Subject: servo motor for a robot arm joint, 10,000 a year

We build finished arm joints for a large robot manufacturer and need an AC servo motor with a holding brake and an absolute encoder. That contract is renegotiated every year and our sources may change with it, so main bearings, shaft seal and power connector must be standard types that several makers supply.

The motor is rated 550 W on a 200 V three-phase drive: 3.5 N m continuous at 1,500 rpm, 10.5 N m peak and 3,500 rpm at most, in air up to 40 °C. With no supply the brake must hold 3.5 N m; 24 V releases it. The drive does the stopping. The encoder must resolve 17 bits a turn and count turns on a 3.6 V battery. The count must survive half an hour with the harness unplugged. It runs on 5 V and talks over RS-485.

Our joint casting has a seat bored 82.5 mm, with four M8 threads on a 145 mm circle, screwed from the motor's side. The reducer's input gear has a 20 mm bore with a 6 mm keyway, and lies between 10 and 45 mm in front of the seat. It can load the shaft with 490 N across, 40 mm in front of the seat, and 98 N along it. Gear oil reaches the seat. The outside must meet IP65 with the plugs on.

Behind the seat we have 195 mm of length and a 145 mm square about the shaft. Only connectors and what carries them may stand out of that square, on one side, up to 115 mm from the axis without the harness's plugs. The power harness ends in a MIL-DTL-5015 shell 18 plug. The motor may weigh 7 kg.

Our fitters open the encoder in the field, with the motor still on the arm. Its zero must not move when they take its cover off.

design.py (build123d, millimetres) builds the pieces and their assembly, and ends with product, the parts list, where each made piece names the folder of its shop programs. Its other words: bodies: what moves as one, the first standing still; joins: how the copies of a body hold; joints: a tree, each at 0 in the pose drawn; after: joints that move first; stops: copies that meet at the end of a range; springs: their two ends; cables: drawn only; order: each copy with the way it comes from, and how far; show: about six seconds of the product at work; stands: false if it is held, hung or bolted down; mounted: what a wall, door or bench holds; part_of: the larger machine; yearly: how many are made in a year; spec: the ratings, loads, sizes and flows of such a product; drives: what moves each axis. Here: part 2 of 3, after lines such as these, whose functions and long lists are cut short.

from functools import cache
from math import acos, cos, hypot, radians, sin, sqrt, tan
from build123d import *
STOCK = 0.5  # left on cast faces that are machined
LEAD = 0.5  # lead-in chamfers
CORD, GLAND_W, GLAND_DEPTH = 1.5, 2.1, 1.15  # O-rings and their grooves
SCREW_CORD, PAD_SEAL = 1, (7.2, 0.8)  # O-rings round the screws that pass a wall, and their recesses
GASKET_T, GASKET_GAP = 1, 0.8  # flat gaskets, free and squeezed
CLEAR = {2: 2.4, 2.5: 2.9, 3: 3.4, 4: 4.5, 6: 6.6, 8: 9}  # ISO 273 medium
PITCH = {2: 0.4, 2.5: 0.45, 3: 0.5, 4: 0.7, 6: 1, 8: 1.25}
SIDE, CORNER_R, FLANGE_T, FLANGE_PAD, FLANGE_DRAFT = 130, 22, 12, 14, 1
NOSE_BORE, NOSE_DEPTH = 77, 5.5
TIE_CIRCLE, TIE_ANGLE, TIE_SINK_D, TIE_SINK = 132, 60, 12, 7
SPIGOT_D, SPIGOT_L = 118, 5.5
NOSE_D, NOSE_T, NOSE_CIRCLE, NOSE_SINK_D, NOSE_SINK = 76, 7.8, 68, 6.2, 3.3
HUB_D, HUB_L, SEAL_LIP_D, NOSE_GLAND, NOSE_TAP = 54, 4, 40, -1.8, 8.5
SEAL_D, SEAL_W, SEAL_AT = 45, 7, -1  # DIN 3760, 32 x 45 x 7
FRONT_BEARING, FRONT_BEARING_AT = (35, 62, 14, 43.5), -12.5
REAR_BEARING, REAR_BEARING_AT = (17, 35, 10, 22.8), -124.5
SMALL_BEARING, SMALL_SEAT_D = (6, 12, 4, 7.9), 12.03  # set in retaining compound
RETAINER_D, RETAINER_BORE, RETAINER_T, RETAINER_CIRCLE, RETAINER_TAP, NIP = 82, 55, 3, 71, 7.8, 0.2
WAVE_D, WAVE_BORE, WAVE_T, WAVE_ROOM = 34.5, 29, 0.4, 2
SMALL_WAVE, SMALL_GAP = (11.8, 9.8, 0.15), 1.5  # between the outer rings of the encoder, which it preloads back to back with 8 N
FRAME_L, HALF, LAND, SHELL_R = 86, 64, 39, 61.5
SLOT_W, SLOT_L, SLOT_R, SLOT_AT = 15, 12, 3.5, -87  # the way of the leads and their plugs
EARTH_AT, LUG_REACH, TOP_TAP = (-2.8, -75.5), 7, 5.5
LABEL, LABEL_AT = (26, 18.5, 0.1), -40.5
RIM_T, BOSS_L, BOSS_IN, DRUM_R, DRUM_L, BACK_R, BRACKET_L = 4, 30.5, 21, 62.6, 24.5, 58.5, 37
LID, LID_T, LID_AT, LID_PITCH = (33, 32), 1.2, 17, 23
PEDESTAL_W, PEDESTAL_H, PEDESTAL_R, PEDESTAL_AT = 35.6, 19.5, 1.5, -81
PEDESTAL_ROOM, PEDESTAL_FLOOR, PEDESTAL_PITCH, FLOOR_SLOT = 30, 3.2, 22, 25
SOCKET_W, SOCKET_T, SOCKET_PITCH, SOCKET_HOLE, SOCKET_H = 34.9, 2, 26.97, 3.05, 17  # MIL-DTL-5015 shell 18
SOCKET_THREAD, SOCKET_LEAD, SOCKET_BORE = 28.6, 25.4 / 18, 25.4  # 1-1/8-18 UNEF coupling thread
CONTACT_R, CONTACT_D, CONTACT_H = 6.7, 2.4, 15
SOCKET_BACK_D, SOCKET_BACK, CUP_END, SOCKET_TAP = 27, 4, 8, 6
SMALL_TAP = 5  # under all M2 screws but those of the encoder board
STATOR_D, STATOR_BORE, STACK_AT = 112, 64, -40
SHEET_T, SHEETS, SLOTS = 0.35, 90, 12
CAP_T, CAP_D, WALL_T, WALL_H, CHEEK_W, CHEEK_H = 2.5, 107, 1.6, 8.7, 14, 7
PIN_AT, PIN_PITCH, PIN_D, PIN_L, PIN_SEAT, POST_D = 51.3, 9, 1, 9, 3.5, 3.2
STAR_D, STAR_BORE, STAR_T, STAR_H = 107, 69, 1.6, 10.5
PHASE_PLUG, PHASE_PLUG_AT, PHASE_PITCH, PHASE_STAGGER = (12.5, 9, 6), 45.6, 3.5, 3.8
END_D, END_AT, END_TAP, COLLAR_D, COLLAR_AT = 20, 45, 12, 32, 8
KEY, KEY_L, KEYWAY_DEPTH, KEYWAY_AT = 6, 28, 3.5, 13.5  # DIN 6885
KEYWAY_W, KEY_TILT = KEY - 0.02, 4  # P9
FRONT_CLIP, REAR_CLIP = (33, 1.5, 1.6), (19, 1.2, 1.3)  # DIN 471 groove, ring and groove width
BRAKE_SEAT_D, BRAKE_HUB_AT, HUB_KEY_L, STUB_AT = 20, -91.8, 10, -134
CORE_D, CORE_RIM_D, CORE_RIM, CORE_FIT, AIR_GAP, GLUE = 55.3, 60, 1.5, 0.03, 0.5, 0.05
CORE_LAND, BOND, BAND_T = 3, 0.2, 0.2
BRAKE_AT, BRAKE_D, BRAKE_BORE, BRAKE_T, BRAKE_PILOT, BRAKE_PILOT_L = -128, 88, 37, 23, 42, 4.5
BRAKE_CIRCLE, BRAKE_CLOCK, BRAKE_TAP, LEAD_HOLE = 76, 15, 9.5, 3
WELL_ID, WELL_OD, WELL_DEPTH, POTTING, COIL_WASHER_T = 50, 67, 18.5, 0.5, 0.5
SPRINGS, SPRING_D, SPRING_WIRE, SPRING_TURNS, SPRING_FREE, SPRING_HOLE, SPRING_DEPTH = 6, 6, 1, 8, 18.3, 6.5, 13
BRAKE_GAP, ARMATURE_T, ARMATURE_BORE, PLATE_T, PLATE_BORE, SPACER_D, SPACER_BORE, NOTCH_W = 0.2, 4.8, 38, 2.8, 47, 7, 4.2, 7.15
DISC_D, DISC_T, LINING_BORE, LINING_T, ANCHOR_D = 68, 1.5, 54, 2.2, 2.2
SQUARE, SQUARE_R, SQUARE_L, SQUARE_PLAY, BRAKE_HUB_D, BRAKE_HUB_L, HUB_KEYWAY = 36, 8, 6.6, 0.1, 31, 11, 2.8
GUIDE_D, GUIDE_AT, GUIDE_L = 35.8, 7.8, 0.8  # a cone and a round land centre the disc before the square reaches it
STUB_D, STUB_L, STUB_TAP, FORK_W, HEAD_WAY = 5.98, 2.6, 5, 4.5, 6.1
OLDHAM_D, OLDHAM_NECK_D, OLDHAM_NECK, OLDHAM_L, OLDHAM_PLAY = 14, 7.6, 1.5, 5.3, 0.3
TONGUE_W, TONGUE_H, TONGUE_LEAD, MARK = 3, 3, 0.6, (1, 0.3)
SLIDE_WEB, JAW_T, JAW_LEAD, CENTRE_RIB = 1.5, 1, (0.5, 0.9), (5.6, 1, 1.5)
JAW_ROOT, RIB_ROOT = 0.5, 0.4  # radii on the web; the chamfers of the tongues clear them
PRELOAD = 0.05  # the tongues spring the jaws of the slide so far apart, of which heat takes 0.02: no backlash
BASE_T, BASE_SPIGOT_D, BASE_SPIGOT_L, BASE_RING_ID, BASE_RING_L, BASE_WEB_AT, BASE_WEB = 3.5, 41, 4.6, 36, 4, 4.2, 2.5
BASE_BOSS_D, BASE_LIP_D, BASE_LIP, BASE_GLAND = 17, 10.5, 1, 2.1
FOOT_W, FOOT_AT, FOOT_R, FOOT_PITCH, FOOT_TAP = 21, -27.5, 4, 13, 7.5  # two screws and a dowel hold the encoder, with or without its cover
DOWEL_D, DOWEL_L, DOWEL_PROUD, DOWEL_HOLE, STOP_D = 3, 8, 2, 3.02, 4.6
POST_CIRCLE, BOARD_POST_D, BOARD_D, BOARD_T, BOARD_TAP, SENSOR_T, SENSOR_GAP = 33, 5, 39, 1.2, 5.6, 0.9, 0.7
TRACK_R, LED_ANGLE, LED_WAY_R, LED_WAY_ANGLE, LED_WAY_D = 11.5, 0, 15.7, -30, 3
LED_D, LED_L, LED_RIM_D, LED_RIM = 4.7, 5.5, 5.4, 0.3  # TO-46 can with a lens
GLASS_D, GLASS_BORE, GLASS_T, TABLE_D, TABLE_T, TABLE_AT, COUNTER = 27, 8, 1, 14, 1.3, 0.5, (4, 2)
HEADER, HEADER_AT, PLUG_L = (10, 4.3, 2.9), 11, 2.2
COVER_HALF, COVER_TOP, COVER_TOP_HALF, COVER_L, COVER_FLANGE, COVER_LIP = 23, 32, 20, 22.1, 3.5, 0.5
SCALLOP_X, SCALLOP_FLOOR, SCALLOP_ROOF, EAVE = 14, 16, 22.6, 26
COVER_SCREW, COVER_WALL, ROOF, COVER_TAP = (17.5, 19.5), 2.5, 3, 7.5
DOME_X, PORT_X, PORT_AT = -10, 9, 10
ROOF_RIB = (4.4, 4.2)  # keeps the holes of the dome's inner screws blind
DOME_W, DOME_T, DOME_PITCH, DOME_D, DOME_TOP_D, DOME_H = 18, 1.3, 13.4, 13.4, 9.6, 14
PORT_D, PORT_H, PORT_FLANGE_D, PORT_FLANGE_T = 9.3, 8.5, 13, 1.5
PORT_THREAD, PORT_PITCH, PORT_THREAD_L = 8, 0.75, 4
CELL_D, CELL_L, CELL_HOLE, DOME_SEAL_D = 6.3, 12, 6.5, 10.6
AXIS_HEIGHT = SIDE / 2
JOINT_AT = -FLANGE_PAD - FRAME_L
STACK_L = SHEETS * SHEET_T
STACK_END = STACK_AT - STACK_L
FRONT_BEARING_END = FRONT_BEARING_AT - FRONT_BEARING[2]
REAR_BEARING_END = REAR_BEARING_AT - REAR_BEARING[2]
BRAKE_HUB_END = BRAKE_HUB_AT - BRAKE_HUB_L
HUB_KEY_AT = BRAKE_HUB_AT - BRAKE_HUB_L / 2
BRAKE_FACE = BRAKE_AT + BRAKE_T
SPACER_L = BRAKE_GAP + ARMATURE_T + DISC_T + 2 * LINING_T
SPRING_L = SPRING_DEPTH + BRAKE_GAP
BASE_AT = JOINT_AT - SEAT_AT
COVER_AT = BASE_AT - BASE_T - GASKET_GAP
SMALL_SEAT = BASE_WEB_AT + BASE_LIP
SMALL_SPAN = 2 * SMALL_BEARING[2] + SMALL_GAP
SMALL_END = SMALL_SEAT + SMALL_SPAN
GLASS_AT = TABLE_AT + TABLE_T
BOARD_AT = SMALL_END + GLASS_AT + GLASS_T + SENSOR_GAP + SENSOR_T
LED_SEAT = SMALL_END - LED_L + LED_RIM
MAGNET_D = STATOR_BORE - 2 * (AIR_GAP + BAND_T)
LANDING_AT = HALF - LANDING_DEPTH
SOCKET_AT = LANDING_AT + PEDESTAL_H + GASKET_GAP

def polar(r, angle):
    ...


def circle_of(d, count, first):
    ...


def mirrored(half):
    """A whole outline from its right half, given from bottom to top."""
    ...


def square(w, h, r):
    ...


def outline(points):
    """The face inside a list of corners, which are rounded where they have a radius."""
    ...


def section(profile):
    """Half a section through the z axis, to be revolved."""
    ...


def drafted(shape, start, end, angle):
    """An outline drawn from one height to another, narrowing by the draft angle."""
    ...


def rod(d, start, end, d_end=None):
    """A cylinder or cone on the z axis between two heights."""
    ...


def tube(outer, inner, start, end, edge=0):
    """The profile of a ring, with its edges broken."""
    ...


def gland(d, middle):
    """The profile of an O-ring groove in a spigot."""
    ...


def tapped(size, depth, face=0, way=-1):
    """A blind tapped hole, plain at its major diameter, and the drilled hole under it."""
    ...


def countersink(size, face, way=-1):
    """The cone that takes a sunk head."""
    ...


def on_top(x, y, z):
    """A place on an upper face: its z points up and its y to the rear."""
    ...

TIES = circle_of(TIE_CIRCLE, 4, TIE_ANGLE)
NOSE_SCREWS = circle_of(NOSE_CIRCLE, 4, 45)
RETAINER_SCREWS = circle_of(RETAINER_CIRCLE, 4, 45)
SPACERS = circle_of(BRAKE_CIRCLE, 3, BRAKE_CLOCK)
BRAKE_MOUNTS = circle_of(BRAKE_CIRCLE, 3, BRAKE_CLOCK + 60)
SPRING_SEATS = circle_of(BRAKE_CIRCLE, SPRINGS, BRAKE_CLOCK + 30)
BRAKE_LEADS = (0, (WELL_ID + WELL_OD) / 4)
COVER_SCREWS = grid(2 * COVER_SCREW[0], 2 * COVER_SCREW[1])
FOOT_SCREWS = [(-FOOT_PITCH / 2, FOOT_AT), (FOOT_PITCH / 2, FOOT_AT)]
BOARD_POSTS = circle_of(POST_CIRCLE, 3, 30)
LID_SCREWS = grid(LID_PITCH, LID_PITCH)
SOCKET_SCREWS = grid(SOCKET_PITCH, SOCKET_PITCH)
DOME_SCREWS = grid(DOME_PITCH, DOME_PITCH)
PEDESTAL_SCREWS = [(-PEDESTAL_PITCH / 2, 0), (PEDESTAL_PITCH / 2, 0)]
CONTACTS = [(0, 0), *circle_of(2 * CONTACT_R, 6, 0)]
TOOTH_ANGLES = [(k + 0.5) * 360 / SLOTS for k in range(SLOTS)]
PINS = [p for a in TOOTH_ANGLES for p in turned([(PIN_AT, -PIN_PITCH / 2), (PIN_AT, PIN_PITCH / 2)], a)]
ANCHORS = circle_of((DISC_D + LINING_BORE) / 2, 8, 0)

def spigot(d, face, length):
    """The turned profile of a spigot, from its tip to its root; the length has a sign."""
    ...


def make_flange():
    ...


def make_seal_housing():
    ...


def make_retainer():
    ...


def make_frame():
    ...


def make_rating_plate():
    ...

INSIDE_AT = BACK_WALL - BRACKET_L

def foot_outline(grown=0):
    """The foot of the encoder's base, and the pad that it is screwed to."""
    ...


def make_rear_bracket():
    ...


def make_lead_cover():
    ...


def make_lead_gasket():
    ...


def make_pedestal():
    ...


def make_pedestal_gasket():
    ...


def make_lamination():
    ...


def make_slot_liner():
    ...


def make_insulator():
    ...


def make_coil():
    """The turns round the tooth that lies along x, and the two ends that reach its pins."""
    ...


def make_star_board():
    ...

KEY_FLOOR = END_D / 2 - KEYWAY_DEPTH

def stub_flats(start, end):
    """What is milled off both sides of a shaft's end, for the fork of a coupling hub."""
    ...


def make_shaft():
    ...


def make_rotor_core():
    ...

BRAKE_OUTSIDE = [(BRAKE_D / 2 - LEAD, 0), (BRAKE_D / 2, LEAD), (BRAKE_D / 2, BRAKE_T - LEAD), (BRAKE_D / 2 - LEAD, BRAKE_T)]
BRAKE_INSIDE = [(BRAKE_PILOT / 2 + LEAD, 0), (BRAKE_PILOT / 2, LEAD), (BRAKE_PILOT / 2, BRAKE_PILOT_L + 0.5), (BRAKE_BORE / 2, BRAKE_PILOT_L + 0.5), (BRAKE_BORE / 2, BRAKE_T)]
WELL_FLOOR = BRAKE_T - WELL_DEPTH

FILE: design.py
def make_brake_body():
    with BuildPart() as body:
        revolve(section(BRAKE_OUTSIDE + BRAKE_INSIDE[::-1]), Axis.Z)
        revolve(section(tube(WELL_OD, WELL_ID, WELL_FLOOR, BRAKE_T)), Axis.Z, mode=Mode.SUBTRACT)
        with Locations(*SPRING_SEATS):
            add(rod(SPRING_HOLE, BRAKE_T - SPRING_DEPTH, BRAKE_T), mode=Mode.SUBTRACT)
        with Locations(*SPACERS):
            add(tapped(4, BRAKE_TAP, BRAKE_T), mode=Mode.SUBTRACT)
        with Locations(*BRAKE_MOUNTS):
            add(tapped(4, BRAKE_TAP, 0, 1), mode=Mode.SUBTRACT)
        with Locations(BRAKE_LEADS):
            Hole(LEAD_HOLE / 2)
    return body.part


BRAKE_WINDING = tube(WELL_OD - 2 * POTTING, WELL_ID + 2 * POTTING, COIL_WASHER_T, WELL_DEPTH - 1.5 * POTTING)
COIL_WASHER_D, COIL_WASHER_BORE, COIL_WASHER_HOLE = WELL_OD - 0.2, WELL_ID + 0.2, LEAD_HOLE - 0.8


def make_coil_washer():
    with BuildPart() as washer:  # keeps the winding off the floor of its well
        revolve(section(tube(COIL_WASHER_D, COIL_WASHER_BORE, 0, COIL_WASHER_T)), Axis.Z)
        with Locations(BRAKE_LEADS):
            Hole(COIL_WASHER_HOLE / 2)
    return washer.part


def make_brake_coil():
    with BuildPart() as coil:
        revolve(section(BRAKE_WINDING), Axis.Z)
    return coil.part


def make_potting():
    with BuildPart() as potting:
        revolve(section(tube(WELL_OD, WELL_ID, COIL_WASHER_T, WELL_DEPTH - POTTING / 2)), Axis.Z)
        revolve(section(BRAKE_WINDING), Axis.Z, mode=Mode.SUBTRACT)
    return potting.part


def make_armature():
    with BuildPart() as armature:
        with BuildSketch():
            Circle(BRAKE_D / 2)
            Circle(ARMATURE_BORE / 2, mode=Mode.SUBTRACT)
            with PolarLocations(BRAKE_D / 2, 3, BRAKE_CLOCK):
                SlotCenterToCenter(BRAKE_D - BRAKE_CIRCLE, NOTCH_W, mode=Mode.SUBTRACT)
        extrude(amount=ARMATURE_T)
    return armature.part


def make_brake_plate():
    with BuildPart() as plate:
        with BuildSketch():
            Circle(BRAKE_D / 2)
            Circle(PLATE_BORE / 2, mode=Mode.SUBTRACT)
            with Locations(*SPACERS):
                Circle(CLEAR[4] / 2, mode=Mode.SUBTRACT)
        extrude(amount=PLATE_T)
    return plate.part


def make_spacer():
    with BuildPart() as spacer:  # spacers, armature and lined disc are each finished to size, so any set gives a gap of 0.2 to 0.25
        revolve(section(tube(SPACER_D, SPACER_BORE, 0, SPACER_L)), Axis.Z)
    return spacer.part


def make_brake_spring():
    with BuildPart() as spring:
        revolve(section(tube(SPRING_D, SPRING_D - 2 * SPRING_WIRE, 0, SPRING_L)), Axis.Z)
    return spring.part


DISC_HOLE = square(SQUARE + SQUARE_PLAY, SQUARE + SQUARE_PLAY, SQUARE_R)


def make_brake_disc():
    with BuildPart() as disc:
        with BuildSketch():
            Circle(DISC_D / 2)
            add(outline(DISC_HOLE), mode=Mode.SUBTRACT)
            with Locations(*ANCHORS):
                Circle(ANCHOR_D / 2, mode=Mode.SUBTRACT)
        extrude(amount=DISC_T)
    return disc.part


def make_lining(stock=0):
    with BuildPart() as lining:  # pressed onto both faces of the disc and through its holes
        for start, end in ((-LINING_T - stock, 0), (DISC_T, DISC_T + LINING_T + stock)):
            revolve(section(tube(DISC_D, LINING_BORE, start, end)), Axis.Z)
        with Locations(*ANCHORS):
            add(rod(ANCHOR_D, 0, DISC_T))
    return lining.part


def brake_hub_bore(d=BRAKE_SEAT_D):
    with BuildSketch() as bore:
        Circle(d / 2)
        Rectangle(KEY, BRAKE_SEAT_D / 2 + HUB_KEYWAY, align=(Align.CENTER, Align.MIN))  # DIN 6885
    return bore.sketch


SQUARE_REACH = SQUARE / sqrt(2) - SQUARE_R * (sqrt(2) - 1)
HUB_GUIDE = [(BRAKE_HUB_D / 2, BRAKE_HUB_L), (GUIDE_D / 2, GUIDE_AT + GUIDE_L), (GUIDE_D / 2, GUIDE_AT), (SQUARE_REACH + 0.2, SQUARE_L)]


def make_brake_hub():
    with BuildPart() as hub:
        extrude(outline(square(SQUARE, SQUARE, SQUARE_R)), BRAKE_HUB_L)
        revolve(section([*HUB_GUIDE, (HUB_GUIDE[-1][0], BRAKE_HUB_L)]), Axis.Z, mode=Mode.SUBTRACT)
        extrude(brake_hub_bore(), BRAKE_HUB_L, mode=Mode.SUBTRACT)
    return hub.part


# ---------------------------------------------------------------- coupling and encoder

TONGUE_FLANK, FORK_DEPTH = (TONGUE_W + PRELOAD) / 2, STUB_L + 0.3
TONGUE_TOP, MARK_R = OLDHAM_L + TONGUE_H, (OLDHAM_D + HEAD_WAY) / 4
SLIDE_L = SLIDE_WEB + 2 * TONGUE_H


def make_coupling_hub():
    beside = [(TONGUE_FLANK, OLDHAM_L), (OLDHAM_D, OLDHAM_L), (OLDHAM_D, TONGUE_TOP), (TONGUE_FLANK - TONGUE_LEAD, TONGUE_TOP), (TONGUE_FLANK, TONGUE_TOP - TONGUE_LEAD)]
    with BuildPart() as hub:
        add(rod(OLDHAM_NECK_D, 0, OLDHAM_NECK))
        add(rod(OLDHAM_D, OLDHAM_NECK, TONGUE_TOP))
        with BuildSketch(Plane.YZ):
            add([outline([(way * y, z) for y, z in beside]) for way in (-1, 1)])
        extrude(amount=OLDHAM_D, both=True, mode=Mode.SUBTRACT)
        Hole(CLEAR[2.5] / 2)
        Box(FORK_W, 2 * OLDHAM_D, 2 * FORK_DEPTH, mode=Mode.SUBTRACT)
        add([rod(HEAD_WAY, OLDHAM_L, TONGUE_TOP), countersink(2.5, OLDHAM_L)], mode=Mode.SUBTRACT)
        with Locations((-MARK_R, 0, TONGUE_TOP)):
            Hole(MARK[0] / 2, MARK[1])  # the encoder is fitted with this dot and the shaft's key both up
    return hub.part


def make_coupling_slide():
    """A web with two springy jaws on each face, crossed; the rib between them enters the gap in the tongue and centres the slide."""
    face, tip, inner = SLIDE_WEB / 2, SLIDE_L / 2, TONGUE_W / 2
    jaw = [(inner, face), (inner + JAW_T, face), (inner + JAW_T, tip), (inner + JAW_LEAD[0], tip), (inner, tip - JAW_LEAD[1])]
    length, width, height = CENTRE_RIB
    rib = mirrored([(length / 2, face), (length / 2, face + height - LEAD), (length / 2 - LEAD, face + height)])
    with BuildPart() as slide:
        add(rod(OLDHAM_D + 4, -face, face))
        for plane in (Plane.YZ, Plane.XZ.rotated((180, 0, 0))):
            extrude([plane * outline([(way * y, z) for y, z in jaw]) for way in (-1, 1)], OLDHAM_D / 2, both=True)
        roots = slide.edges().filter_by(GeomType.LINE).filter_by(Plane.XY).filter_by_position(Axis.Z, -face - 0.1, face + 0.1)
        fillet(roots, JAW_ROOT)
        for plane in (Plane.XZ, Plane.YZ.rotated((0, 180, 0))):
            extrude(plane * outline(rib), width / 2, both=True)
            fillet(slide.edges(Select.LAST).filter_by(Plane.XY).filter_by_position(Axis.Z, -face - 0.1, face + 0.1), RIB_ROOT)
        Cylinder(OLDHAM_D / 2, SLIDE_L, mode=Mode.INTERSECT)
    return slide.part


def encoder_outline(top):
    """The outline that the encoder's base, gasket and cover flange share."""
    side, upper = COVER_HALF + COVER_LIP, COVER_TOP_HALF + COVER_LIP
    return mirrored([(side, -side, 5), (side, COVER_SCREW[1], 1.5), (upper, COVER_SCREW[1] + 2.5, 1.5), (upper, top, 1.5)])


BASE_SEAT = [(SMALL_BEARING[1] / 2 + 0.3, -SMALL_END), (SMALL_SEAT_D / 2, 0.3 - SMALL_END), (SMALL_SEAT_D / 2, -SMALL_SEAT), (BASE_LIP_D / 2, -SMALL_SEAT), (BASE_LIP_D / 2, 1 - BASE_WEB_AT)]
LED_PLACE, LED_WAY = polar(TRACK_R, LED_ANGLE), polar(LED_WAY_R, LED_WAY_ANGLE)
LED_HOLE, LED_SINK = LED_D + 2 * GLUE, LED_RIM_D + 0.2


@cache
def encoder_base_casting():
    spig, ring, web, back = BASE_SPIGOT_D / 2 + STOCK, BASE_RING_ID / 2, -BASE_WEB_AT - BASE_WEB, -BASE_T - BASE_RING_L
    with BuildPart() as casting:
        add([drafted(shape, STOCK, -BASE_T, 1.5) for shape in (encoder_outline(COVER_TOP), foot_outline())])
        with Locations(*COVER_SCREWS):
            add(rod(STOP_D + 0.1, -BASE_T, -BASE_T - GASKET_GAP, STOP_D))  # the cover is drawn down on these, not on its gasket
        add(rod(2 * spig + 0.2, STOCK, BASE_SPIGOT_L, 2 * spig))
        revolve(section([(0, -1), (BASE_SPIGOT_D / 2 - 0.1, -1), (BASE_SPIGOT_D / 2 - 0.3, back), (ring, back), (ring - 0.1, web), (BASE_BOSS_D / 2 + 0.3, web, 0.8), (BASE_BOSS_D / 2, -SMALL_END), (0, -SMALL_END)]), Axis.Z)
        revolve(section([(0, BASE_SPIGOT_L), (ring, BASE_SPIGOT_L), (ring - 0.4, -BASE_WEB_AT, 0.8), (BASE_LIP_D / 2 - STOCK, -BASE_WEB_AT), (BASE_LIP_D / 2 - STOCK + 0.1, -SMALL_SEAT - STOCK),
                         (SMALL_BEARING[1] / 2 - STOCK - 0.1, -SMALL_SEAT - STOCK), (SMALL_BEARING[1] / 2 - STOCK + 0.2, -SMALL_END), (0, -SMALL_END)]), Axis.Z, mode=Mode.SUBTRACT)
        with Locations(*BOARD_POSTS):
            add(rod(BOARD_POST_D + 0.5, web + 1, -BOARD_AT - STOCK, BOARD_POST_D))
        with Locations(LED_PLACE):
            add(rod(LED_SINK + 3.2, web + 1, -SMALL_END, LED_SINK + 2.6))
    return casting.part


def make_encoder_base():
    with BuildPart() as base:
        add(encoder_base_casting())
        revolve(section([*spigot(BASE_SPIGOT_D, 0, BASE_SPIGOT_L), (SIDE, 0), (SIDE, BASE_SPIGOT_L)]), Axis.Z, mode=Mode.SUBTRACT)
        revolve(section(gland(BASE_SPIGOT_D, BASE_GLAND)), Axis.Z, mode=Mode.SUBTRACT)
        revolve(section([(0, -SMALL_END), *BASE_SEAT, (0, BASE_SEAT[-1][1])]), Axis.Z, mode=Mode.SUBTRACT)
        split(bisect_by=Plane.XY.offset(-BOARD_AT))
        with Locations(*BOARD_POSTS):
            add(tapped(2, BOARD_TAP, -BOARD_AT, 1), mode=Mode.SUBTRACT)
        with Locations(*COVER_SCREWS):
            Hole(CLEAR[2.5] / 2)
        with Locations(*FOOT_SCREWS):
            Hole(CLEAR[3] / 2)
        with Locations((0, FOOT_AT)):
            Hole(DOWEL_HOLE / 2)
        with Locations(LED_PLACE):
            CounterBoreHole(LED_HOLE / 2, LED_SINK / 2, LED_SEAT)
        with Locations(LED_WAY):
            Hole(LED_WAY_D / 2)
    return base.part


SPINDLE_END = -SMALL_SPAN - STUB_L
SPINDLE = [(STUB_D / 2 - 0.3, SPINDLE_END), (STUB_D / 2, SPINDLE_END + 0.3), (STUB_D / 2, 0), (OLDHAM_NECK_D / 2, 0), (OLDHAM_NECK_D / 2, TABLE_AT), (TABLE_D / 2, TABLE_AT)]
SPINDLE_HEAD = [(GLASS_BORE / 2 - GLUE - 0.3, GLASS_AT + GLASS_T), (GLASS_BORE / 2 - GLUE, GLASS_AT + GLASS_T - 0.3), (GLASS_BORE / 2 - GLUE, GLASS_AT), (TABLE_D / 2, GLASS_AT)]


def make_encoder_shaft():
    with BuildPart() as shaft:
        revolve(section([(0, SPINDLE_END), *SPINDLE, *SPINDLE_HEAD[::-1], (0, GLASS_AT + GLASS_T)]), Axis.Z)
        with Locations((0, 0, GLASS_AT + GLASS_T)):
            Hole(COUNTER[0] / 2 + GLUE, COUNTER[1])
        add([*stub_flats(SPINDLE_END, SPINDLE_END + FORK_DEPTH), tapped(2.5, STUB_TAP, SPINDLE_END, 1)], mode=Mode.SUBTRACT)
    return shaft.part


SMALL_SPACER_BORE = SMALL_BEARING[0] + 0.1


def make_bearing_spacer():
    with BuildPart() as spacer:
        revolve(section(tube(OLDHAM_NECK_D, SMALL_SPACER_BORE, 0, SMALL_GAP)), Axis.Z)
    return spacer.part


BOARD_HOLE = 2.2  # leaves room to shift the sensor onto the tracks before the screws are tightened


def make_encoder_board():
    with BuildPart() as board:
        with BuildSketch():
            Circle(BOARD_D / 2)
            with Locations(*BOARD_POSTS):
                Circle(BOARD_HOLE / 2, mode=Mode.SUBTRACT)
        extrude(amount=BOARD_T)
    return board.part


def cover_room():
    """The inside of the encoder cover: round for the board, with a loft for the leads."""
    roof, neck, rib = COVER_TOP - ROOF, SCALLOP_X - COVER_WALL, DOME_X + DOME_PITCH / 2
    loft = mirrored([(neck, 0), (neck, EAVE - 2.5, 1), (SCALLOP_X, EAVE - 1, 1.2), (SCALLOP_X, roof, 1.2)])
    notch = [(rib + x, y, r) for x, y, r in mirrored([(ROOF_RIB[0] / 2, roof, 1.2), (ROOF_RIB[0] / 2, roof - ROOF_RIB[1], 1.2)])]
    with BuildSketch() as room:
        Circle(BASE_SPIGOT_D / 2)
        add(outline(loft[:4] + notch + loft[4:]))
    return room.sketch


@cache
def encoder_cover_casting():
    top = COVER_TOP + STOCK + 0.1
    body = mirrored([(SCALLOP_X, -COVER_HALF, 1.5), (SCALLOP_X, -SCALLOP_FLOOR, 3.3), (COVER_HALF, -SCALLOP_FLOOR, 1.5), (COVER_HALF, SCALLOP_FLOOR, 1.5),
                     (SCALLOP_X, SCALLOP_FLOOR, 3.3), (SCALLOP_X, SCALLOP_ROOF, 3.2), (COVER_TOP_HALF, EAVE, 1.5), (COVER_TOP_HALF, top, 1.5)])
    with BuildPart() as casting:
        add(drafted(body, 0, -COVER_L, 1))
        chamfer(casting.edges().group_by(Axis.Z)[0], 0.6)
        add(drafted(encoder_outline(top), 0, -COVER_FLANGE, 1))
        add(drafted(cover_room(), 0, COVER_WALL - COVER_L, 1.5), mode=Mode.SUBTRACT)
        fillet(casting.edges().filter_by_position(Axis.Z, COVER_WALL - COVER_L - 0.1, COVER_WALL - COVER_L + 0.1), 0.6)
    return casting.part


def make_encoder_cover():
    with BuildPart() as cover:
        add(encoder_cover_casting())
        split(bisect_by=Plane.XZ.offset(-COVER_TOP))
        with Locations(*COVER_SCREWS):
            add([rod(CLEAR[2.5], 0, -COVER_FLANGE), countersink(2.5, -COVER_FLANGE, 1)], mode=Mode.SUBTRACT)
        with Locations(on_top(PORT_X, COVER_TOP, -PORT_AT)):
            add(rod(PORT_THREAD, 0, -5), mode=Mode.SUBTRACT)
        with Locations(on_top(DOME_X, COVER_TOP, -PORT_AT)):
            add(rod(CELL_HOLE, 0, -5), mode=Mode.SUBTRACT)
            with Locations(*DOME_SCREWS):
                add(tapped(2, SMALL_TAP), mode=Mode.SUBTRACT)
    return cover.part


STOP_HOLE = STOP_D + 0.3


def make_encoder_gasket():
    with BuildPart() as gasket:
        with BuildSketch():
            add(outline(encoder_outline(COVER_TOP)))
            add(cover_room(), mode=Mode.SUBTRACT)
            with Locations(*COVER_SCREWS):
                Circle(STOP_HOLE / 2, mode=Mode.SUBTRACT)
        extrude(amount=GASKET_T)
    return gasket.part


DOME_ROOM = [(0, 0), (DOME_SEAL_D / 2, 0), (DOME_SEAL_D / 2, GLAND_DEPTH), (CELL_D / 2 + 1, GLAND_DEPTH), (CELL_D / 2 + 0.3, DOME_H - 1.5, 0.8), (0, DOME_H - 1.5)]


def make_dome():
    with BuildPart() as dome:
        add(drafted(square(DOME_W, DOME_W, (DOME_W - DOME_PITCH) / 2), 0, DOME_T, 2))
        revolve(section([(0, DOME_T), (DOME_D / 2, DOME_T), (DOME_D / 2 - 0.1, DOME_T + 1.5), (DOME_D / 2 - 0.4, DOME_T + 1.7), (DOME_TOP_D / 2, DOME_H, 2), (0, DOME_H)]), Axis.Z)
        revolve(section(DOME_ROOM), Axis.Z, mode=Mode.SUBTRACT)
        with Locations(*DOME_SCREWS):
            Hole(CLEAR[2] / 2)
    return dome.part


# ---------------------------------------------------------------- bought parts

def shank(d, length):
    return [(0, -length), (0.4 * d, -length), (d / 2, 0.1 * d - length), (d / 2, 0)]


def hex_socket(key, top, depth):
    return Solid.extrude(Pos(0, 0, top) * outline(circle_of(key / cos(radians(30)), 6, 0)), (0, 0, -depth))


def make_cap_screw(d, length, knurls=0):
    head, key = {3: (5.5, 2.5), 4: (7, 3), 6: (10, 5), 8: (13, 6)}[d]  # ISO 4762
    with BuildPart() as screw:
        revolve(section([*shank(d, length), (head / 2, 0), (head / 2, 0.9 * d), (0.45 * head, d), (0, d)]), Axis.Z)
        add(hex_socket(key, d, 0.55 * d), mode=Mode.SUBTRACT)
        if knurls:
            with Locations((0, 0, 0.6 * d)), PolarLocations(head / 2, knurls, 90 / knurls):
                Box(0.35, 0.35, d, rotation=(0, 0, 45), mode=Mode.SUBTRACT)
    return screw.part


def make_pan_screw(d, length, washer=0, spring=0):
    head, high = {2: (4, 1.6), 2.5: (5, 2.1), 4: (8, 3.1)}[d]  # ISO 7045, with or without a captive washer and spring washer
    under = washer + spring
    with BuildPart() as screw:
        revolve(section([*shank(d, length - under), (0.42 * head, 0), (0.42 * head, under + 0.2), (head / 2, under + 0.2), (head / 2, under + 0.8 * high, 0.4 * high), (0.3 * head, under + high), (0, under + high)]), Axis.Z)
        add(rod(head + 0.6, 0, washer) if spring else rod(head, 0, under + 0.2))
        with Locations((0, 0, under + high)), PolarLocations(0, 2, 45, 180):
            Box(0.55 * head, 0.12 * head, 1.1 * high, mode=Mode.SUBTRACT)
    return screw.part


def make_sunk_screw(d, length):
    with BuildPart() as screw:  # ISO 10642
        revolve(section([*shank(d, length)[:-1], (d / 2, -0.62 * d), (1.12 * d, 0), (0, 0)]), Axis.Z)
        add(hex_socket(0.6 * d, 0, 0.44 * d), mode=Mode.SUBTRACT)
    return screw.part


def make_ring(outer, inner, length, edge=0):
    with BuildPart() as ring:
        revolve(section(tube(outer, inner, 0, length, edge)), Axis.Z)
    return ring.part


def raceway(width, r):
    return [(r, 0.7 * width), (r - 0.06 * width, 0.6 * width), (r - 0.06 * width, 0.4 * width), (r, 0.3 * width)]


def make_inner_ring(bore, outside, width, shoulder):
    i, o, edge = bore / 2, shoulder / 2, width / 25
    with BuildPart() as ring:
        revolve(section([(i, edge), (i + edge, 0), (o, 0), *raceway(width, o)[::-1], (o, width), (i + edge, width), (i, width - edge)]), Axis.Z)
    return ring.part


def make_outer_ring(bore, outside, width, shoulder):
    o, lip, i, edge = outside / 2, (outside + bore - shoulder) / 2, shoulder / 2 + 0.1, width / 25
    with BuildPart() as ring:  # with its balls and seals
        revolve(section([(i, 0.3), (lip, 0.3), (lip, 0), (o - edge, 0), (o, edge), (o, width - edge), (o - edge, width), (lip, width), (lip, width - 0.3), (i, width - 0.3), *raceway(width, i)]), Axis.Z)
    return ring.part


def make_o_ring(bore, cord=CORD):
    with BuildPart() as ring:
        Torus((bore + cord) / 2, cord / 2)
    return ring.part


def make_shaft_seal():
    i, o = COLLAR_D / 2, SEAL_D / 2
    with BuildPart() as seal:
        revolve(section([(o - LEAD, 0), (o, LEAD), (o, SEAL_W), (o - 1.5, SEAL_W), (o - 1.5, 1.8), (i + 2, 1.8), (i + 2.2, SEAL_W - 1), (i + 0.8, SEAL_W - 1),
                         (i, SEAL_W - 2), (i, SEAL_W - 2.3), (i + 0.9, 2), (i, 0.6), (i, 0.2), (i + 1.5, 0)]), Axis.Z)
    return seal.part


def make_circlip(groove, thick, _):
    band = 2 * thick + 0.4
    with BuildPart() as clip:  # DIN 471
        with BuildSketch():
            with Locations((0, -band / 5)):
                Circle(groove / 2 + 0.8 * band)
            with Locations(*[(way * (band / 2 + 0.8), groove / 2 + 0.6 * band) for way in (-1, 1)]):
                Circle(0.65 * band)
                Circle(thick * 0.75, mode=Mode.SUBTRACT)
            Circle(groove / 2, mode=Mode.SUBTRACT)
            Rectangle(1.2, groove, align=(Align.CENTER, Align.MIN), mode=Mode.SUBTRACT)
        extrude(amount=thick)
    return clip.part


def make_wave_spring(outer, bore, thick, room):
    rise = (room + 0.2 - thick) / 2  # drawn 0.2 into the bearing that it presses
    rims = [Edge.make_spline([(*polar(d / 2, a), rise * (1 + cos(radians(3 * a)))) for a in range(0, 360, 10)], periodic=True) for d in (bore, outer)]
    with BuildPart() as spring:
        add(Solid.extrude(Face.make_surface_from_curves(*rims), (0, 0, thick)))
    return spring.part


def make_key(length, round_ends):
    with BuildPart() as key:  # DIN 6885 A and B
        with BuildSketch():
            SlotOverall(length, KEY, rotation=90) if round_ends else Rectangle(KEY, length)
        extrude(amount=KEY)
        chamfer(key.edges().group_by(Axis.Z)[-1], 0.25)
    return key.part


def make_pin(d, length):
    with BuildPart() as pin:
        revolve(section([(0, 0), (0.4 * d, 0), (d / 2, 0.1 * d), (d / 2, length - 0.1 * d), (0.4 * d, length), (0, length)]), Axis.Z)
    return pin.part

def make_counter_magnet():
    with BuildPart() as magnet:
        add(rod(COUNTER[0], 0, COUNTER[1]))
        chamfer(magnet.edges().filter_by(GeomType.CIRCLE), 0.15)
    return magnet.part


def make_power_receptacle():
    crest, first = SOCKET_THREAD / 2, SOCKET_T + 2.4
    thread = [p for k in range(7) for p in ((crest - 0.7, first + k * SOCKET_LEAD), (crest, first + (k + 0.42) * SOCKET_LEAD), (crest, first + (k + 0.58) * SOCKET_LEAD))]
    with BuildPart() as receptacle:
        extrude(outline(square(SOCKET_W, SOCKET_W, (SOCKET_W - SOCKET_PITCH) / 2)), SOCKET_T)
        revolve(section([(0, -SOCKET_BACK), (SOCKET_BACK_D / 2, -SOCKET_BACK), (SOCKET_BACK_D / 2, 1), (crest + 1, 1), (crest + 1, SOCKET_T), (crest - 0.2, SOCKET_T, 1), (crest - 0.2, first - 0.5), *thread, (crest - 0.7, first + 7 * SOCKET_LEAD),
                         (crest - 0.7, SOCKET_H - 0.3), (crest - 1, SOCKET_H), (SOCKET_BORE / 2, SOCKET_H), (SOCKET_BORE / 2, SOCKET_T + 1), (0, SOCKET_T + 1)]), Axis.Z)
        with Locations((0, -SOCKET_BORE / 2, SOCKET_T)):
            Box(2, 2.4, CONTACT_H - SOCKET_T, align=(Align.CENTER, Align.CENTER, Align.MIN))  # the polarising key
        with Locations(*SOCKET_SCREWS):
            Hole(SOCKET_HOLE / 2)
        with Locations(*CONTACTS):
            Hole(CONTACT_D / 2)
    return receptacle.part


def make_power_contact():
    r = CONTACT_D / 2
    with BuildPart() as contact:
        revolve(section([(0, -CUP_END), (r, -CUP_END), (r, CONTACT_H, r - 0.1), (0, CONTACT_H)]), Axis.Z)
    return contact.part


def make_receptacle_gasket():
    with BuildPart() as gasket:
        extrude(outline(square(SOCKET_W + 0.4, SOCKET_W + 0.4, (SOCKET_W - SOCKET_PITCH) / 2)), GASKET_T)
        Hole(SOCKET_BACK_D / 2 + 0.2)
        with Locations(*SOCKET_SCREWS):
            Hole(SOCKET_HOLE / 2)
    return gasket.part


LUG_T, LUG_H = 0.8, 5


def make_earth_lug():
    with BuildPart() as lug:
        with BuildSketch():
            Circle(4)
            Rectangle(LUG_REACH, 2.6, align=(Align.MIN, Align.CENTER))
            Circle(4.3 / 2, mode=Mode.SUBTRACT)
        extrude(amount=LUG_T)
        with Locations((LUG_REACH, 0)):
            add(rod(3, 0, LUG_H))
    return lug.part


def make_encoder_receptacle():
    r = PORT_D / 2
    with BuildPart() as receptacle:
        revolve(section([(0, -PORT_THREAD_L), (PORT_THREAD / 2, -PORT_THREAD_L), (PORT_THREAD / 2, 0), (PORT_FLANGE_D / 2, 0), (PORT_FLANGE_D / 2, PORT_FLANGE_T, 0.4), (r + 0.4, PORT_FLANGE_T),
                         (r + 0.4, 2.6), (r, 2.8), (r, PORT_H), (r - 0.6, PORT_H), (r - 0.6, 3), (0, 3)]), Axis.Z)
        with Locations(*circle_of(5.4, 8, 0), (-0.9, 0), (0.9, 0)):
            add(rod(0.6, 3, PORT_H - 1.2))
    return receptacle.part


def make_capacitor():
    with BuildPart() as capacitor:
        revolve(section([(0, 0), (CELL_D / 2, 0, 0.4), (CELL_D / 2, CELL_L, 0.4), (0, CELL_L)]), Axis.Z)
    return capacitor.part


def make_led():
    with BuildPart() as led:
        revolve(section([(0, 0), (LED_RIM_D / 2, 0), (LED_RIM_D / 2, LED_RIM), (LED_D / 2, LED_RIM), (LED_D / 2, LED_L - 1.5), (2, LED_L - 1.5), (2, LED_L, 1.4), (0, LED_L)]), Axis.Z)
        with Locations((-1.27, 0), (1.27, 0)):
            add(rod(0.5, 0, -4))
    return led.part


SLEEVE_L, SLEEVE_WALL = 8.5, 0.5


def make_lead_sleeve():
    with BuildPart() as sleeve:  # lines the slot in the frame
        with BuildSketch():
            RectangleRounded(SLOT_W - 2 * GLUE, SLOT_L - 2 * GLUE, SLOT_R - GLUE)
            offset(amount=-SLEEVE_WALL, mode=Mode.SUBTRACT)
        extrude(amount=SLEEVE_L)
    return sleeve.part


def make_bush():
    r = LED_WAY_D / 2
    with BuildPart() as bush:
        revolve(section([(r - 0.4, -BASE_WEB - 0.3), (r, -BASE_WEB - 0.3), (r, 0), (r + 0.2, 0), (r + 0.2, 0.4), (r - 0.4, 0.4)]), Axis.Z)
    return bush.part


def make_lead_clip():
    with BuildPart() as clip:  # holds the brake leads clear of the disc
        with BuildSketch(Plane.XZ):
            add(outline(mirrored([(2.6, 0), (2.6, 5), (1.2, 5), (0.5, 4), (1.7, 3.4), (1.7, 1)])))
        extrude(amount=2, both=True)
    return clip.part


def make_socket(width, depth, height):
    with BuildPart() as socket:  # its mouth faces +y
        Box(width, depth, height, align=(Align.CENTER, Align.CENTER, Align.MIN))
        with Locations((0, depth / 2, height / 2)):
            Box(width - 1.6, 1.4 * depth, height - 1, mode=Mode.SUBTRACT)
    return socket.part


def make_plug(width, depth, height):
    with BuildPart() as plug:
        with Locations((0, depth / 2, height / 2)):
            Box(width - 1.6, 0.7 * depth, height - 1, align=(Align.CENTER, Align.MAX, Align.CENTER))
            Box(width - 0.6, PLUG_L, height - 0.3, align=(Align.CENTER, Align.MIN, Align.CENTER))
    return plug.part


# ---------------------------------------------------------------- assembly

MOTOR = Location(Plane((0, 0, AXIS_HEIGHT), x_dir=(0, 1, 0), z_dir=(1, 0, 0)))
ROTOR = MOTOR * Rot(0, 0, KEY_TILT)
BACK = Rot(0, 180, 0)  # turns a piece to face the rear
PEDESTAL = MOTOR * on_top(0, LANDING_AT, PEDESTAL_AT)
SOCKET = MOTOR * on_top(0, SOCKET_AT, PEDESTAL_AT)
LID_SEAT = MOTOR * on_top(0, HALF, JOINT_AT - LID_AT)
DOME = MOTOR * on_top(DOME_X, COVER_TOP, COVER_AT - PORT_AT)
EARTH = MOTOR * on_top(EARTH_AT[0], LANDING_AT, EARTH_AT[1])
STAR = MOTOR * Pos(0, 0, STACK_END - STAR_H) * BACK
BOARD = MOTOR * Pos(0, 0, BASE_AT - BOARD_AT) * BACK
SPINDLE_PLACE = ROTOR * Pos(0, 0, BASE_AT - SMALL_END) * BACK * Rot(0, 0, 90)
COUPLING_HUBS = [ROTOR * Pos(0, 0, STUB_AT) * BACK, ROTOR * Pos(0, 0, BASE_AT - SMALL_SEAT) * Rot(0, 0, -90)]
SMALL_BEARINGS = [Pos(0, 0, BASE_AT - z) for z in (SMALL_SEAT + SMALL_BEARING[2], SMALL_END)]
SMALL_MIDDLE = Pos(0, 0, BASE_AT - SMALL_END + SMALL_BEARING[2])
DISC_AT = BRAKE_FACE + BRAKE_GAP + ARMATURE_T + LINING_T
BRAKE_PLUG, BRAKE_PLUG_AT, CLIP_AT = (7, 6, 5), BRAKE_AT + 5, BRAKE_FACE - 3
BRAKE_PLUG_PLACE = MOTOR * Pos(0, (BRAKE_D + BRAKE_PLUG[1]) / 2, BRAKE_PLUG_AT - BRAKE_PLUG[2] / 2)
WASHER_T, SPRING_WASHER_T, TOOTHED_T = 0.3, 0.5, 0.5

if __name__ == "__main__":
    lamination, insulator, coil, pin = make_lamination(), make_insulator(), make_coil(), make_pin(PIN_D, PIN_L)
    spacer, spring, liner, coupling_hub = make_spacer(), make_brake_spring(), make_slot_liner(), make_coupling_hub()
    small_inner, small_outer, frame_ring, contact = make_inner_ring(*SMALL_BEARING), make_outer_ring(*SMALL_BEARING), make_o_ring(115.5), make_power_contact()
    front_screw, rear_screw, nose_screw, retainer_screw = make_cap_screw(6, 20), make_cap_screw(8, 45, knurls=36), make_cap_screw(3, 12), make_sunk_screw(3, 10)
    brake_screw, mount_screw, pedestal_screw, base_screw = make_cap_screw(4, 20), make_cap_screw(4, 12), make_cap_screw(3, 8), make_cap_screw(3, 10)
    small_screw, lid_screw, cover_screw, hub_screw = make_pan_screw(2, 6), make_pan_screw(2, 6, WASHER_T, SPRING_WASHER_T), make_sunk_screw(2.5, 14), make_sunk_screw(2.5, 6)
    receptacle_screw, pad_ring, bush = make_pan_screw(2.5, 8, TOOTHED_T), make_o_ring(5, SCREW_CORD), make_bush()
    assembly = Compound(children=[
        MOTOR * Pos(0, 0, JOINT_AT) * make_frame(),  # Frame-1
        MOTOR * make_flange(),  # Flange-1
        MOTOR * Pos(0, 0, -NOSE_DEPTH) * make_seal_housing(),  # Seal housing-1
        MOTOR * Pos(0, 0, SEAL_AT - SEAL_W) * make_shaft_seal(),  # Shaft seal-1
        MOTOR * Pos(0, 0, NOSE_GLAND - NOSE_DEPTH) * make_o_ring(51.5),  # Nose O-ring-1
        MOTOR * Pos(0, 0, FRONT_BEARING_END) * make_outer_ring(*FRONT_BEARING),  # Front bearing outer-1
        MOTOR * Pos(0, 0, FRONT_BEARING_END - RETAINER_T) * make_retainer(),  # Retainer-1
        *[MOTOR * Pos(x, y, NOSE_T - NOSE_DEPTH - NOSE_SINK) * nose_screw for x, y in NOSE_SCREWS],  # Nose screw
        *[MOTOR * Pos(x, y, FRONT_BEARING_END - RETAINER_T + 0.05) * BACK * retainer_screw for x, y in RETAINER_SCREWS],  # Retainer screw
        *[MOTOR * Pos(0, 0, z) * frame_ring for z in (-FLANGE_PAD - SPIGOT_L / 2, JOINT_AT + SPIGOT_L / 2)],  # Frame O-ring
        *[MOTOR * Pos(x, y, -TIE_SINK) * front_screw for x, y in TIES],  # Front screw
        MOTOR * on_top(0, HALF, LABEL_AT) * make_rating_plate(),  # Rating plate-1
        *[MOTOR * Pos(0, 0, STACK_END + k * SHEET_T) * lamination for k in range(SHEETS)],  # Lamination
        *[place * insulator for place in (MOTOR * Pos(0, 0, STACK_AT), MOTOR * Pos(0, 0, STACK_END) * BACK)],  # Insulator
        *[MOTOR * Pos(0, 0, STACK_AT - STACK_L / 2) * Rot(0, 0, k * 360 / SLOTS) * liner for k in range(SLOTS)],  # Slot liner
        *[MOTOR * Pos(0, 0, STACK_AT - STACK_L / 2) * Rot(0, 0, a) * coil for a in TOOTH_ANGLES],  # Coil
        *[MOTOR * Pos(x, y, STACK_END - WALL_H + PIN_SEAT) * BACK * pin for x, y in PINS],  # Terminal pin
        STAR * make_star_board(),  # Star board-1
        STAR * Pos(0, PHASE_PLUG_AT, STAR_T) * make_socket(*PHASE_PLUG),  # Phase socket-1
        STAR * Pos(0, PHASE_PLUG_AT, STAR_T) * make_plug(*PHASE_PLUG),  # Phase plug-1
        ROTOR * make_shaft(),  # Shaft-1
        ROTOR * on_top(0, KEY_FLOOR, END_AT - KEY_L / 2) * make_key(KEY_L, False),  # Key-1
        ROTOR * Pos(0, 0, STACK_END) * make_rotor_core(),  # Rotor core-1
        ROTOR * Pos(0, 0, STACK_END) * make_ring(MAGNET_D, CORE_D + 2 * GLUE, STACK_L, 0.3),  # Magnet ring-1
        ROTOR * Pos(0, 0, STACK_END) * make_ring(MAGNET_D + 2 * BAND_T, MAGNET_D, STACK_L),  # Magnet band-1
        ROTOR * Pos(0, 0, FRONT_BEARING_END) * make_inner_ring(*FRONT_BEARING),  # Front bearing inner-1
        ROTOR * Pos(0, 0, FRONT_BEARING_AT) * make_circlip(*FRONT_CLIP),  # Front circlip-1
        ROTOR * on_top(0, KEY_FLOOR, HUB_KEY_AT) * make_key(HUB_KEY_L, True),  # Hub key-1
        ROTOR * Pos(0, 0, BRAKE_HUB_AT) * BACK * make_brake_hub(),  # Brake hub-1
        ROTOR * Pos(0, 0, BRAKE_HUB_END) * BACK * make_circlip(*REAR_CLIP),  # Hub circlip-1
        ROTOR * Pos(0, 0, REAR_BEARING_END) * make_inner_ring(*REAR_BEARING),  # Rear bearing inner-1
        MOTOR * Pos(0, 0, REAR_BEARING_END) * make_outer_ring(*REAR_BEARING),  # Rear bearing outer-1
        MOTOR * Pos(0, 0, REAR_BEARING_END - WAVE_ROOM) * make_wave_spring(WAVE_D, WAVE_BORE, WAVE_T, WAVE_ROOM),  # Wave spring-1
        MOTOR * Pos(0, 0, JOINT_AT) * make_rear_bracket(),  # Rear bracket-1
        *[MOTOR * Pos(x, y, JOINT_AT - BOSS_L) * BACK * rear_screw for x, y in TIES],  # Rear screw
        MOTOR * Pos(0, 0, BRAKE_AT) * make_brake_body(),  # Brake body-1
        MOTOR * Pos(0, 0, BRAKE_AT + WELL_FLOOR) * make_coil_washer(),  # Coil washer-1
        MOTOR * Pos(0, 0, BRAKE_AT + WELL_FLOOR) * make_brake_coil(),  # Brake coil-1
        MOTOR * Pos(0, 0, BRAKE_AT + WELL_FLOOR) * make_potting(),  # Potting-1
        *[MOTOR * Pos(x, y, BRAKE_FACE - SPRING_DEPTH) * spring for x, y in SPRING_SEATS],  # Brake spring
        *[MOTOR * Pos(x, y, BRAKE_FACE) * spacer for x, y in SPACERS],  # Spacer
        MOTOR * Pos(0, 0, BRAKE_FACE + BRAKE_GAP) * make_armature(),  # Armature-1
        ROTOR * Pos(0, 0, DISC_AT) * make_brake_disc(),  # Brake disc-1
        ROTOR * Pos(0, 0, DISC_AT) * make_lining(),  # Lining-1
        MOTOR * Pos(0, 0, BRAKE_FACE + SPACER_L) * make_brake_plate(),  # Brake plate-1
        *[MOTOR * Pos(x, y, BRAKE_FACE + SPACER_L + PLATE_T) * brake_screw for x, y in SPACERS],  # Brake screw
        *[MOTOR * Pos(x, y, JOINT_AT + INSIDE_AT) * BACK * mount_screw for x, y in BRAKE_MOUNTS],  # Brake mount screw
        *[MOTOR * Pos(x, y, BRAKE_AT - PAD_SEAL[1] / 2) * pad_ring for x, y in BRAKE_MOUNTS],  # Brake screw O-ring
        BRAKE_PLUG_PLACE * make_socket(*BRAKE_PLUG),  # Brake socket-1
        BRAKE_PLUG_PLACE * make_plug(*BRAKE_PLUG),  # Brake plug-1
        MOTOR * on_top(0, BRAKE_D / 2, CLIP_AT) * make_lead_clip(),  # Lead clip-1
        LID_SEAT * Pos(0, 0, (GASKET_GAP - GASKET_T) / 2) * make_lead_gasket(),  # Lead gasket-1
        LID_SEAT * Pos(0, 0, GASKET_GAP) * make_lead_cover(),  # Lead cover-1
        *[LID_SEAT * Pos(x, y, GASKET_GAP + LID_T) * lid_screw for x, y in LID_SCREWS],  # Lid screw
        MOTOR * on_top(0, LANDING_AT - SLEEVE_L, SLOT_AT) * make_lead_sleeve(),  # Lead sleeve-1
        PEDESTAL * Pos(0, 0, (GASKET_GAP - GASKET_T) / 2) * make_pedestal_gasket(),  # Pedestal gasket-1
        PEDESTAL * make_pedestal(),  # Pedestal-1
        *[PEDESTAL * Pos(x, y, PEDESTAL_FLOOR) * pedestal_screw for x, y in PEDESTAL_SCREWS],  # Pedestal screw
        EARTH * make_earth_lug(),  # Earth lug-1
        EARTH * Pos(0, 0, LUG_T) * make_pan_screw(4, 8, TOOTHED_T),  # Earth screw-1
        SOCKET * Pos(0, 0, -(GASKET_GAP + GASKET_T) / 2) * make_receptacle_gasket(),  # Receptacle gasket-1
        SOCKET * make_power_receptacle(),  # Power receptacle-1
        *[SOCKET * Pos(x, y) * contact for x, y in CONTACTS],  # Power contact
        *[SOCKET * Pos(x, y, SOCKET_T) * receptacle_screw for x, y in SOCKET_SCREWS],  # Receptacle screw
        *[place * coupling_hub for place in COUPLING_HUBS],  # Coupling hub
        *[place * Pos(0, 0, OLDHAM_L - 0.05) * hub_screw for place in COUPLING_HUBS],  # Hub screw
        COUPLING_HUBS[0] * Pos(0, 0, OLDHAM_L + OLDHAM_PLAY + SLIDE_L / 2) * Rot(0, 0, 90) * make_coupling_slide(),  # Coupling slide-1
        MOTOR * Pos(0, 0, BASE_AT) * make_encoder_base(),  # Encoder base-1
        MOTOR * Pos(0, FOOT_AT, BASE_AT - DOWEL_PROUD) * make_pin(DOWEL_D, DOWEL_L),  # Encoder dowel-1
        *[MOTOR * Pos(x, y, BASE_AT - BASE_T) * BACK * base_screw for x, y in FOOT_SCREWS],  # Base screw
        MOTOR * Pos(0, 0, BASE_AT + BASE_GLAND) * make_o_ring(38.5),  # Encoder O-ring-1
        *[MOTOR * place * small_outer for place in SMALL_BEARINGS],  # Encoder bearing outer
        *[ROTOR * place * small_inner for place in SMALL_BEARINGS],  # Encoder bearing inner
        ROTOR * SMALL_MIDDLE * make_bearing_spacer(),  # Bearing spacer-1
        MOTOR * SMALL_MIDDLE * make_wave_spring(*SMALL_WAVE, SMALL_GAP),  # Encoder wave washer-1
        SPINDLE_PLACE * make_encoder_shaft(),  # Encoder shaft-1
        SPINDLE_PLACE * Pos(0, 0, GLASS_AT) * make_ring(GLASS_D, GLASS_BORE, GLASS_T),  # Code disc-1
        SPINDLE_PLACE * Pos(0, 0, GLASS_AT + GLASS_T - COUNTER[1]) * make_counter_magnet(),  # Counter magnet-1
        MOTOR * Pos(*LED_PLACE, BASE_AT - LED_SEAT + LED_RIM) * BACK * make_led(),  # LED-1
        *[MOTOR * place * bush for place in (Pos(*LED_WAY, BASE_AT - BASE_WEB_AT), Pos(*BRAKE_LEADS, BRAKE_AT) * BACK)],  # Wire bush
        BOARD * make_encoder_board(),  # Encoder board-1
        BOARD * Pos(0, HEADER_AT, BOARD_T) * make_socket(*HEADER),  # Encoder socket-1
        BOARD * Pos(0, HEADER_AT, BOARD_T) * make_plug(*HEADER),  # Encoder plug-1
        *[BOARD * Pos(x, y, BOARD_T) * small_screw for x, y in BOARD_POSTS],  # Board screw
        MOTOR * Pos(0, 0, COVER_AT + (GASKET_GAP - GASKET_T) / 2) * make_encoder_gasket(),  # Encoder gasket-1
        MOTOR * Pos(0, 0, COVER_AT) * make_encoder_cover(),  # Encoder cover-1
        *[MOTOR * Pos(x, y, COVER_AT - COVER_FLANGE + 0.05) * BACK * cover_screw for x, y in COVER_SCREWS],  # Cover screw
        MOTOR * on_top(PORT_X, COVER_TOP, COVER_AT - PORT_AT) * make_encoder_receptacle(),  # Encoder receptacle-1
        DOME * Pos(0, 0, -3) * make_capacitor(),  # Backup capacitor-1
        DOME * Pos(0, 0, GLAND_DEPTH / 2) * make_o_ring(7.5),  # Dome O-ring-1
        DOME * make_dome(),  # Dome-1
        *[DOME * Pos(x, y, DOME_T) * lid_screw for x, y in DOME_SCREWS],  # Lid screw
    ])


def world(x, y, z):
    return [z, x, y + AXIS_HEIGHT]


def copies(name, count, first=1):
    return [f"{name}-{k}" for k in range(first, first + count)]


def thread(d, start, end, male=False, pitch=None):
    return {"male": male, "d": d, "pitch": pitch or PITCH[d], "from": list(start), "to": list(end)}


def made(folder, material, finish, **more):
    return {"folder": folder, "material": material, "finish": finish, **more}


def bought(name, finish, **more):
    return {"bought": name, "finish": finish, **more}


def lead(d, colour, *way):
    """A wire through places of the motor's frame, each with its heading."""
    return {"d": d, "finish": f"{colour} plastic", "through": [["housing", world(*place), [heading[2], heading[0], heading[1]]] for place, heading in way]}


def put(names, way=None, travel=None, **more):
    return {"put": [names] if isinstance(names, str) else names, **({"from": way, "travel": travel} if way else {}), **more}


FRONT, REAR, ABOVE = [1, 0, 0], [-1, 0, 0], [0, 0, 1]
KEY_SIDE = [0, -sin(radians(KEY_TILT)), cos(radians(KEY_TILT))]
DOWN, FORE, AFT = (0, -1, 0), (0, 0, 1), (0, 0, -1)
CUP_Y, STAR_BACK, HEADER_Z = SOCKET_AT - CUP_END, STACK_END - STAR_H - STAR_T, BASE_AT - BOARD_AT - BOARD_T - HEADER[2] / 2
PLUG_Y, PHASE_PLUG_Y = HEADER_AT + HEADER[1] / 2 + PLUG_L, PHASE_PLUG_AT + PHASE_PLUG[1] / 2 + PLUG_L
BRAKE_WAY_Y, BRAKE_PLUG_Y = BRAKE_D / 2 + 2, BRAKE_D / 2 + BRAKE_PLUG[1] + PLUG_L
LAMINATIONS, LINERS, COILS, TERMINALS = copies("Lamination", SHEETS), copies("Slot liner", SLOTS), copies("Coil", SLOTS), copies("Terminal pin", 2 * SLOTS)
BLACK, PLATED, BRIGHT = "#101011 paint", "zinc steel", "steel"
BEARING_6007, BEARING_6003, BEARING_MR126 = "sealed ball bearing 6007-2RS 35 x 62 x 14", "sealed ball bearing 6003-2RS 17 x 35 x 10", "shielded ball bearing MR126ZZ 6 x 12 x 4"
RECEPTACLE = "7-pin box-mount receptacle, MIL-DTL-5015 shell 18, 1-1/8-18 UNEF, 250 V 13 A"
PHASE_CONNECTOR = "keyed latching 3-pole board connector, 3.5 pitch, staggered tails, 400 V 14 A, 125 C"
BRAKE_CONNECTOR, ENCODER_CONNECTOR = "keyed 2-pole wire connector 50 V 3 A", "keyed 8-pole board connector, 1.0 pitch, 50 V 1 A, 105 C"


def looped(colour, start, pin):
    """A lead from the encoder cover to its plug, with a bight that lets the cover stand off while it is plugged in."""
    bight = [(24.5, -11, FORE), (22, -8.5, DOWN), (19.5, -11, AFT), (22.5, -19, AFT)]
    return lead(0.7, colour, (start, DOWN), *[((start[0] + (pin - start[0]) * k / 5, y, BASE_AT + z), way) for k, (y, z, way) in enumerate(bight, 1)],
                ((pin, BOARD_D / 2, HEADER_Z), DOWN), ((pin, PLUG_Y, HEADER_Z), DOWN))


# Supplies, all from the robot's controller, which fuses them and whose stop circuit cuts those of the motor and the brake:
#   motor, 3 x 200 V, 4.4 A rated and 13 A peak: power receptacle, three 0.75 mm2 leads, plug on the star board, twelve coils
#   earth: a lead to its own M4 on the frame's bare landing; the pedestal is clamped on that landing, and toothed washers bond the receptacle's shell to it
#   brake, 24 V, 0.42 A: power receptacle, two 0.3 mm2 leads, clip, plug under the lead cover, brake coil; without current the springs hold the shaft
#   encoder, 5 V, 0.15 A, and 3.6 V battery, 10 uA: encoder receptacle, with the RS-485 pair, to the plug on the encoder board
#   the backup capacitor shares that plug; the LED hangs on two wires from the board
# The receptacle comes with its leads and both plugs on. The leads are cut 25 mm longer than drawn, and that length lies inside the pedestal
CABLES = [
    *[lead(1.8, colour, ((way * CONTACT_R, CUP_Y, PEDESTAL_AT), DOWN), ((way * PHASE_PITCH, HALF - 4, STAR_BACK - PHASE_PLUG[2] / 2), DOWN),
           ((way * PHASE_PITCH, PHASE_PLUG_Y, STAR_BACK - PHASE_PLUG[2] / 2), DOWN)) for colour, way in (("red", 1), ("white", 0), ("blue", -1))],
    lead(1.8, "green", ((CONTACTS[6][0], CUP_Y, PEDESTAL_AT - CONTACTS[6][1]), DOWN), ((EARTH_AT[0] + LUG_REACH, LANDING_AT + LUG_H, EARTH_AT[1]), DOWN)),
    *[lead(1.2, "black", ((way * CONTACT_R / 2, CUP_Y, PEDESTAL_AT - CONTACTS[2][1]), DOWN), ((way * 1.8, HALF + 1, SLOT_AT - 4), DOWN), ((way * 1.5, HALF - 9, SLOT_AT - 4), DOWN),
           ((way, BRAKE_WAY_Y + 2, JOINT_AT), (0, -0.4, -1)), ((way * 0.7, BRAKE_WAY_Y, CLIP_AT), AFT), ((way, BRAKE_PLUG_Y, CLIP_AT - 7), (0, 1, 0)),
           ((way * 1.25, BRAKE_PLUG_Y + 4, BRAKE_PLUG_AT + 4), AFT), ((way * 1.25, BRAKE_PLUG_Y, BRAKE_PLUG_AT), DOWN)) for way in (-1, 1)],
    *[lead(1, "yellow", ((way * 1.25, BRAKE_WAY_Y, BRAKE_PLUG_AT - BRAKE_PLUG[2] / 2), AFT), ((way, BRAKE_WAY_Y, BRAKE_AT), AFT), ((way * 0.8, BRAKE_WAY_Y - 4, BRAKE_AT - 4), DOWN),
           ((way * 0.5, BRAKE_LEADS[1] + 3.5, BRAKE_AT - 4), DOWN), ((way * 0.5, BRAKE_LEADS[1], BRAKE_AT - 0.5), FORE),
           ((way * 0.5, BRAKE_LEADS[1], BRAKE_AT + WELL_FLOOR + COIL_WASHER_T), FORE)) for way in (-1, 1)],
    *[looped(colour, (PORT_X + (k - 2.5) * 0.8, COVER_TOP - PORT_THREAD_L, COVER_AT - PORT_AT), k - 1.5) for k, colour in enumerate(("orange", "grey", "blue", "white", "black", "red"))],
    *[looped(colour, (DOME_X + 2 * k - 1, COVER_TOP - 3, COVER_AT - PORT_AT), k - 3.5) for k, colour in enumerate(("black", "red"))],
    *[lead(0.6, colour, ((LED_PLACE[0] + way * 1.27, LED_PLACE[1], BASE_AT - LED_SEAT + LED_RIM + 4), FORE), ((LED_WAY[0] + way * 0.6, LED_WAY[1], BASE_AT - BASE_WEB_AT + 0.5), AFT),
           ((LED_WAY[0] + way * 0.635, LED_WAY[1], BASE_AT - BOARD_AT), AFT)) for way, colour in ((-1, "black"), (1, "red"))],
]

product = {
    "name": "AC servo motor for a robot axis, 550 W, with brake and absolute encoder",
    "yearly": 10000,
    "part_of": "industrial robot",
    "stands": False,
    "mounted": ["Flange-1"],
    "pieces": {
        "Frame": made("frame", "aluminium 6063-T6", BLACK),
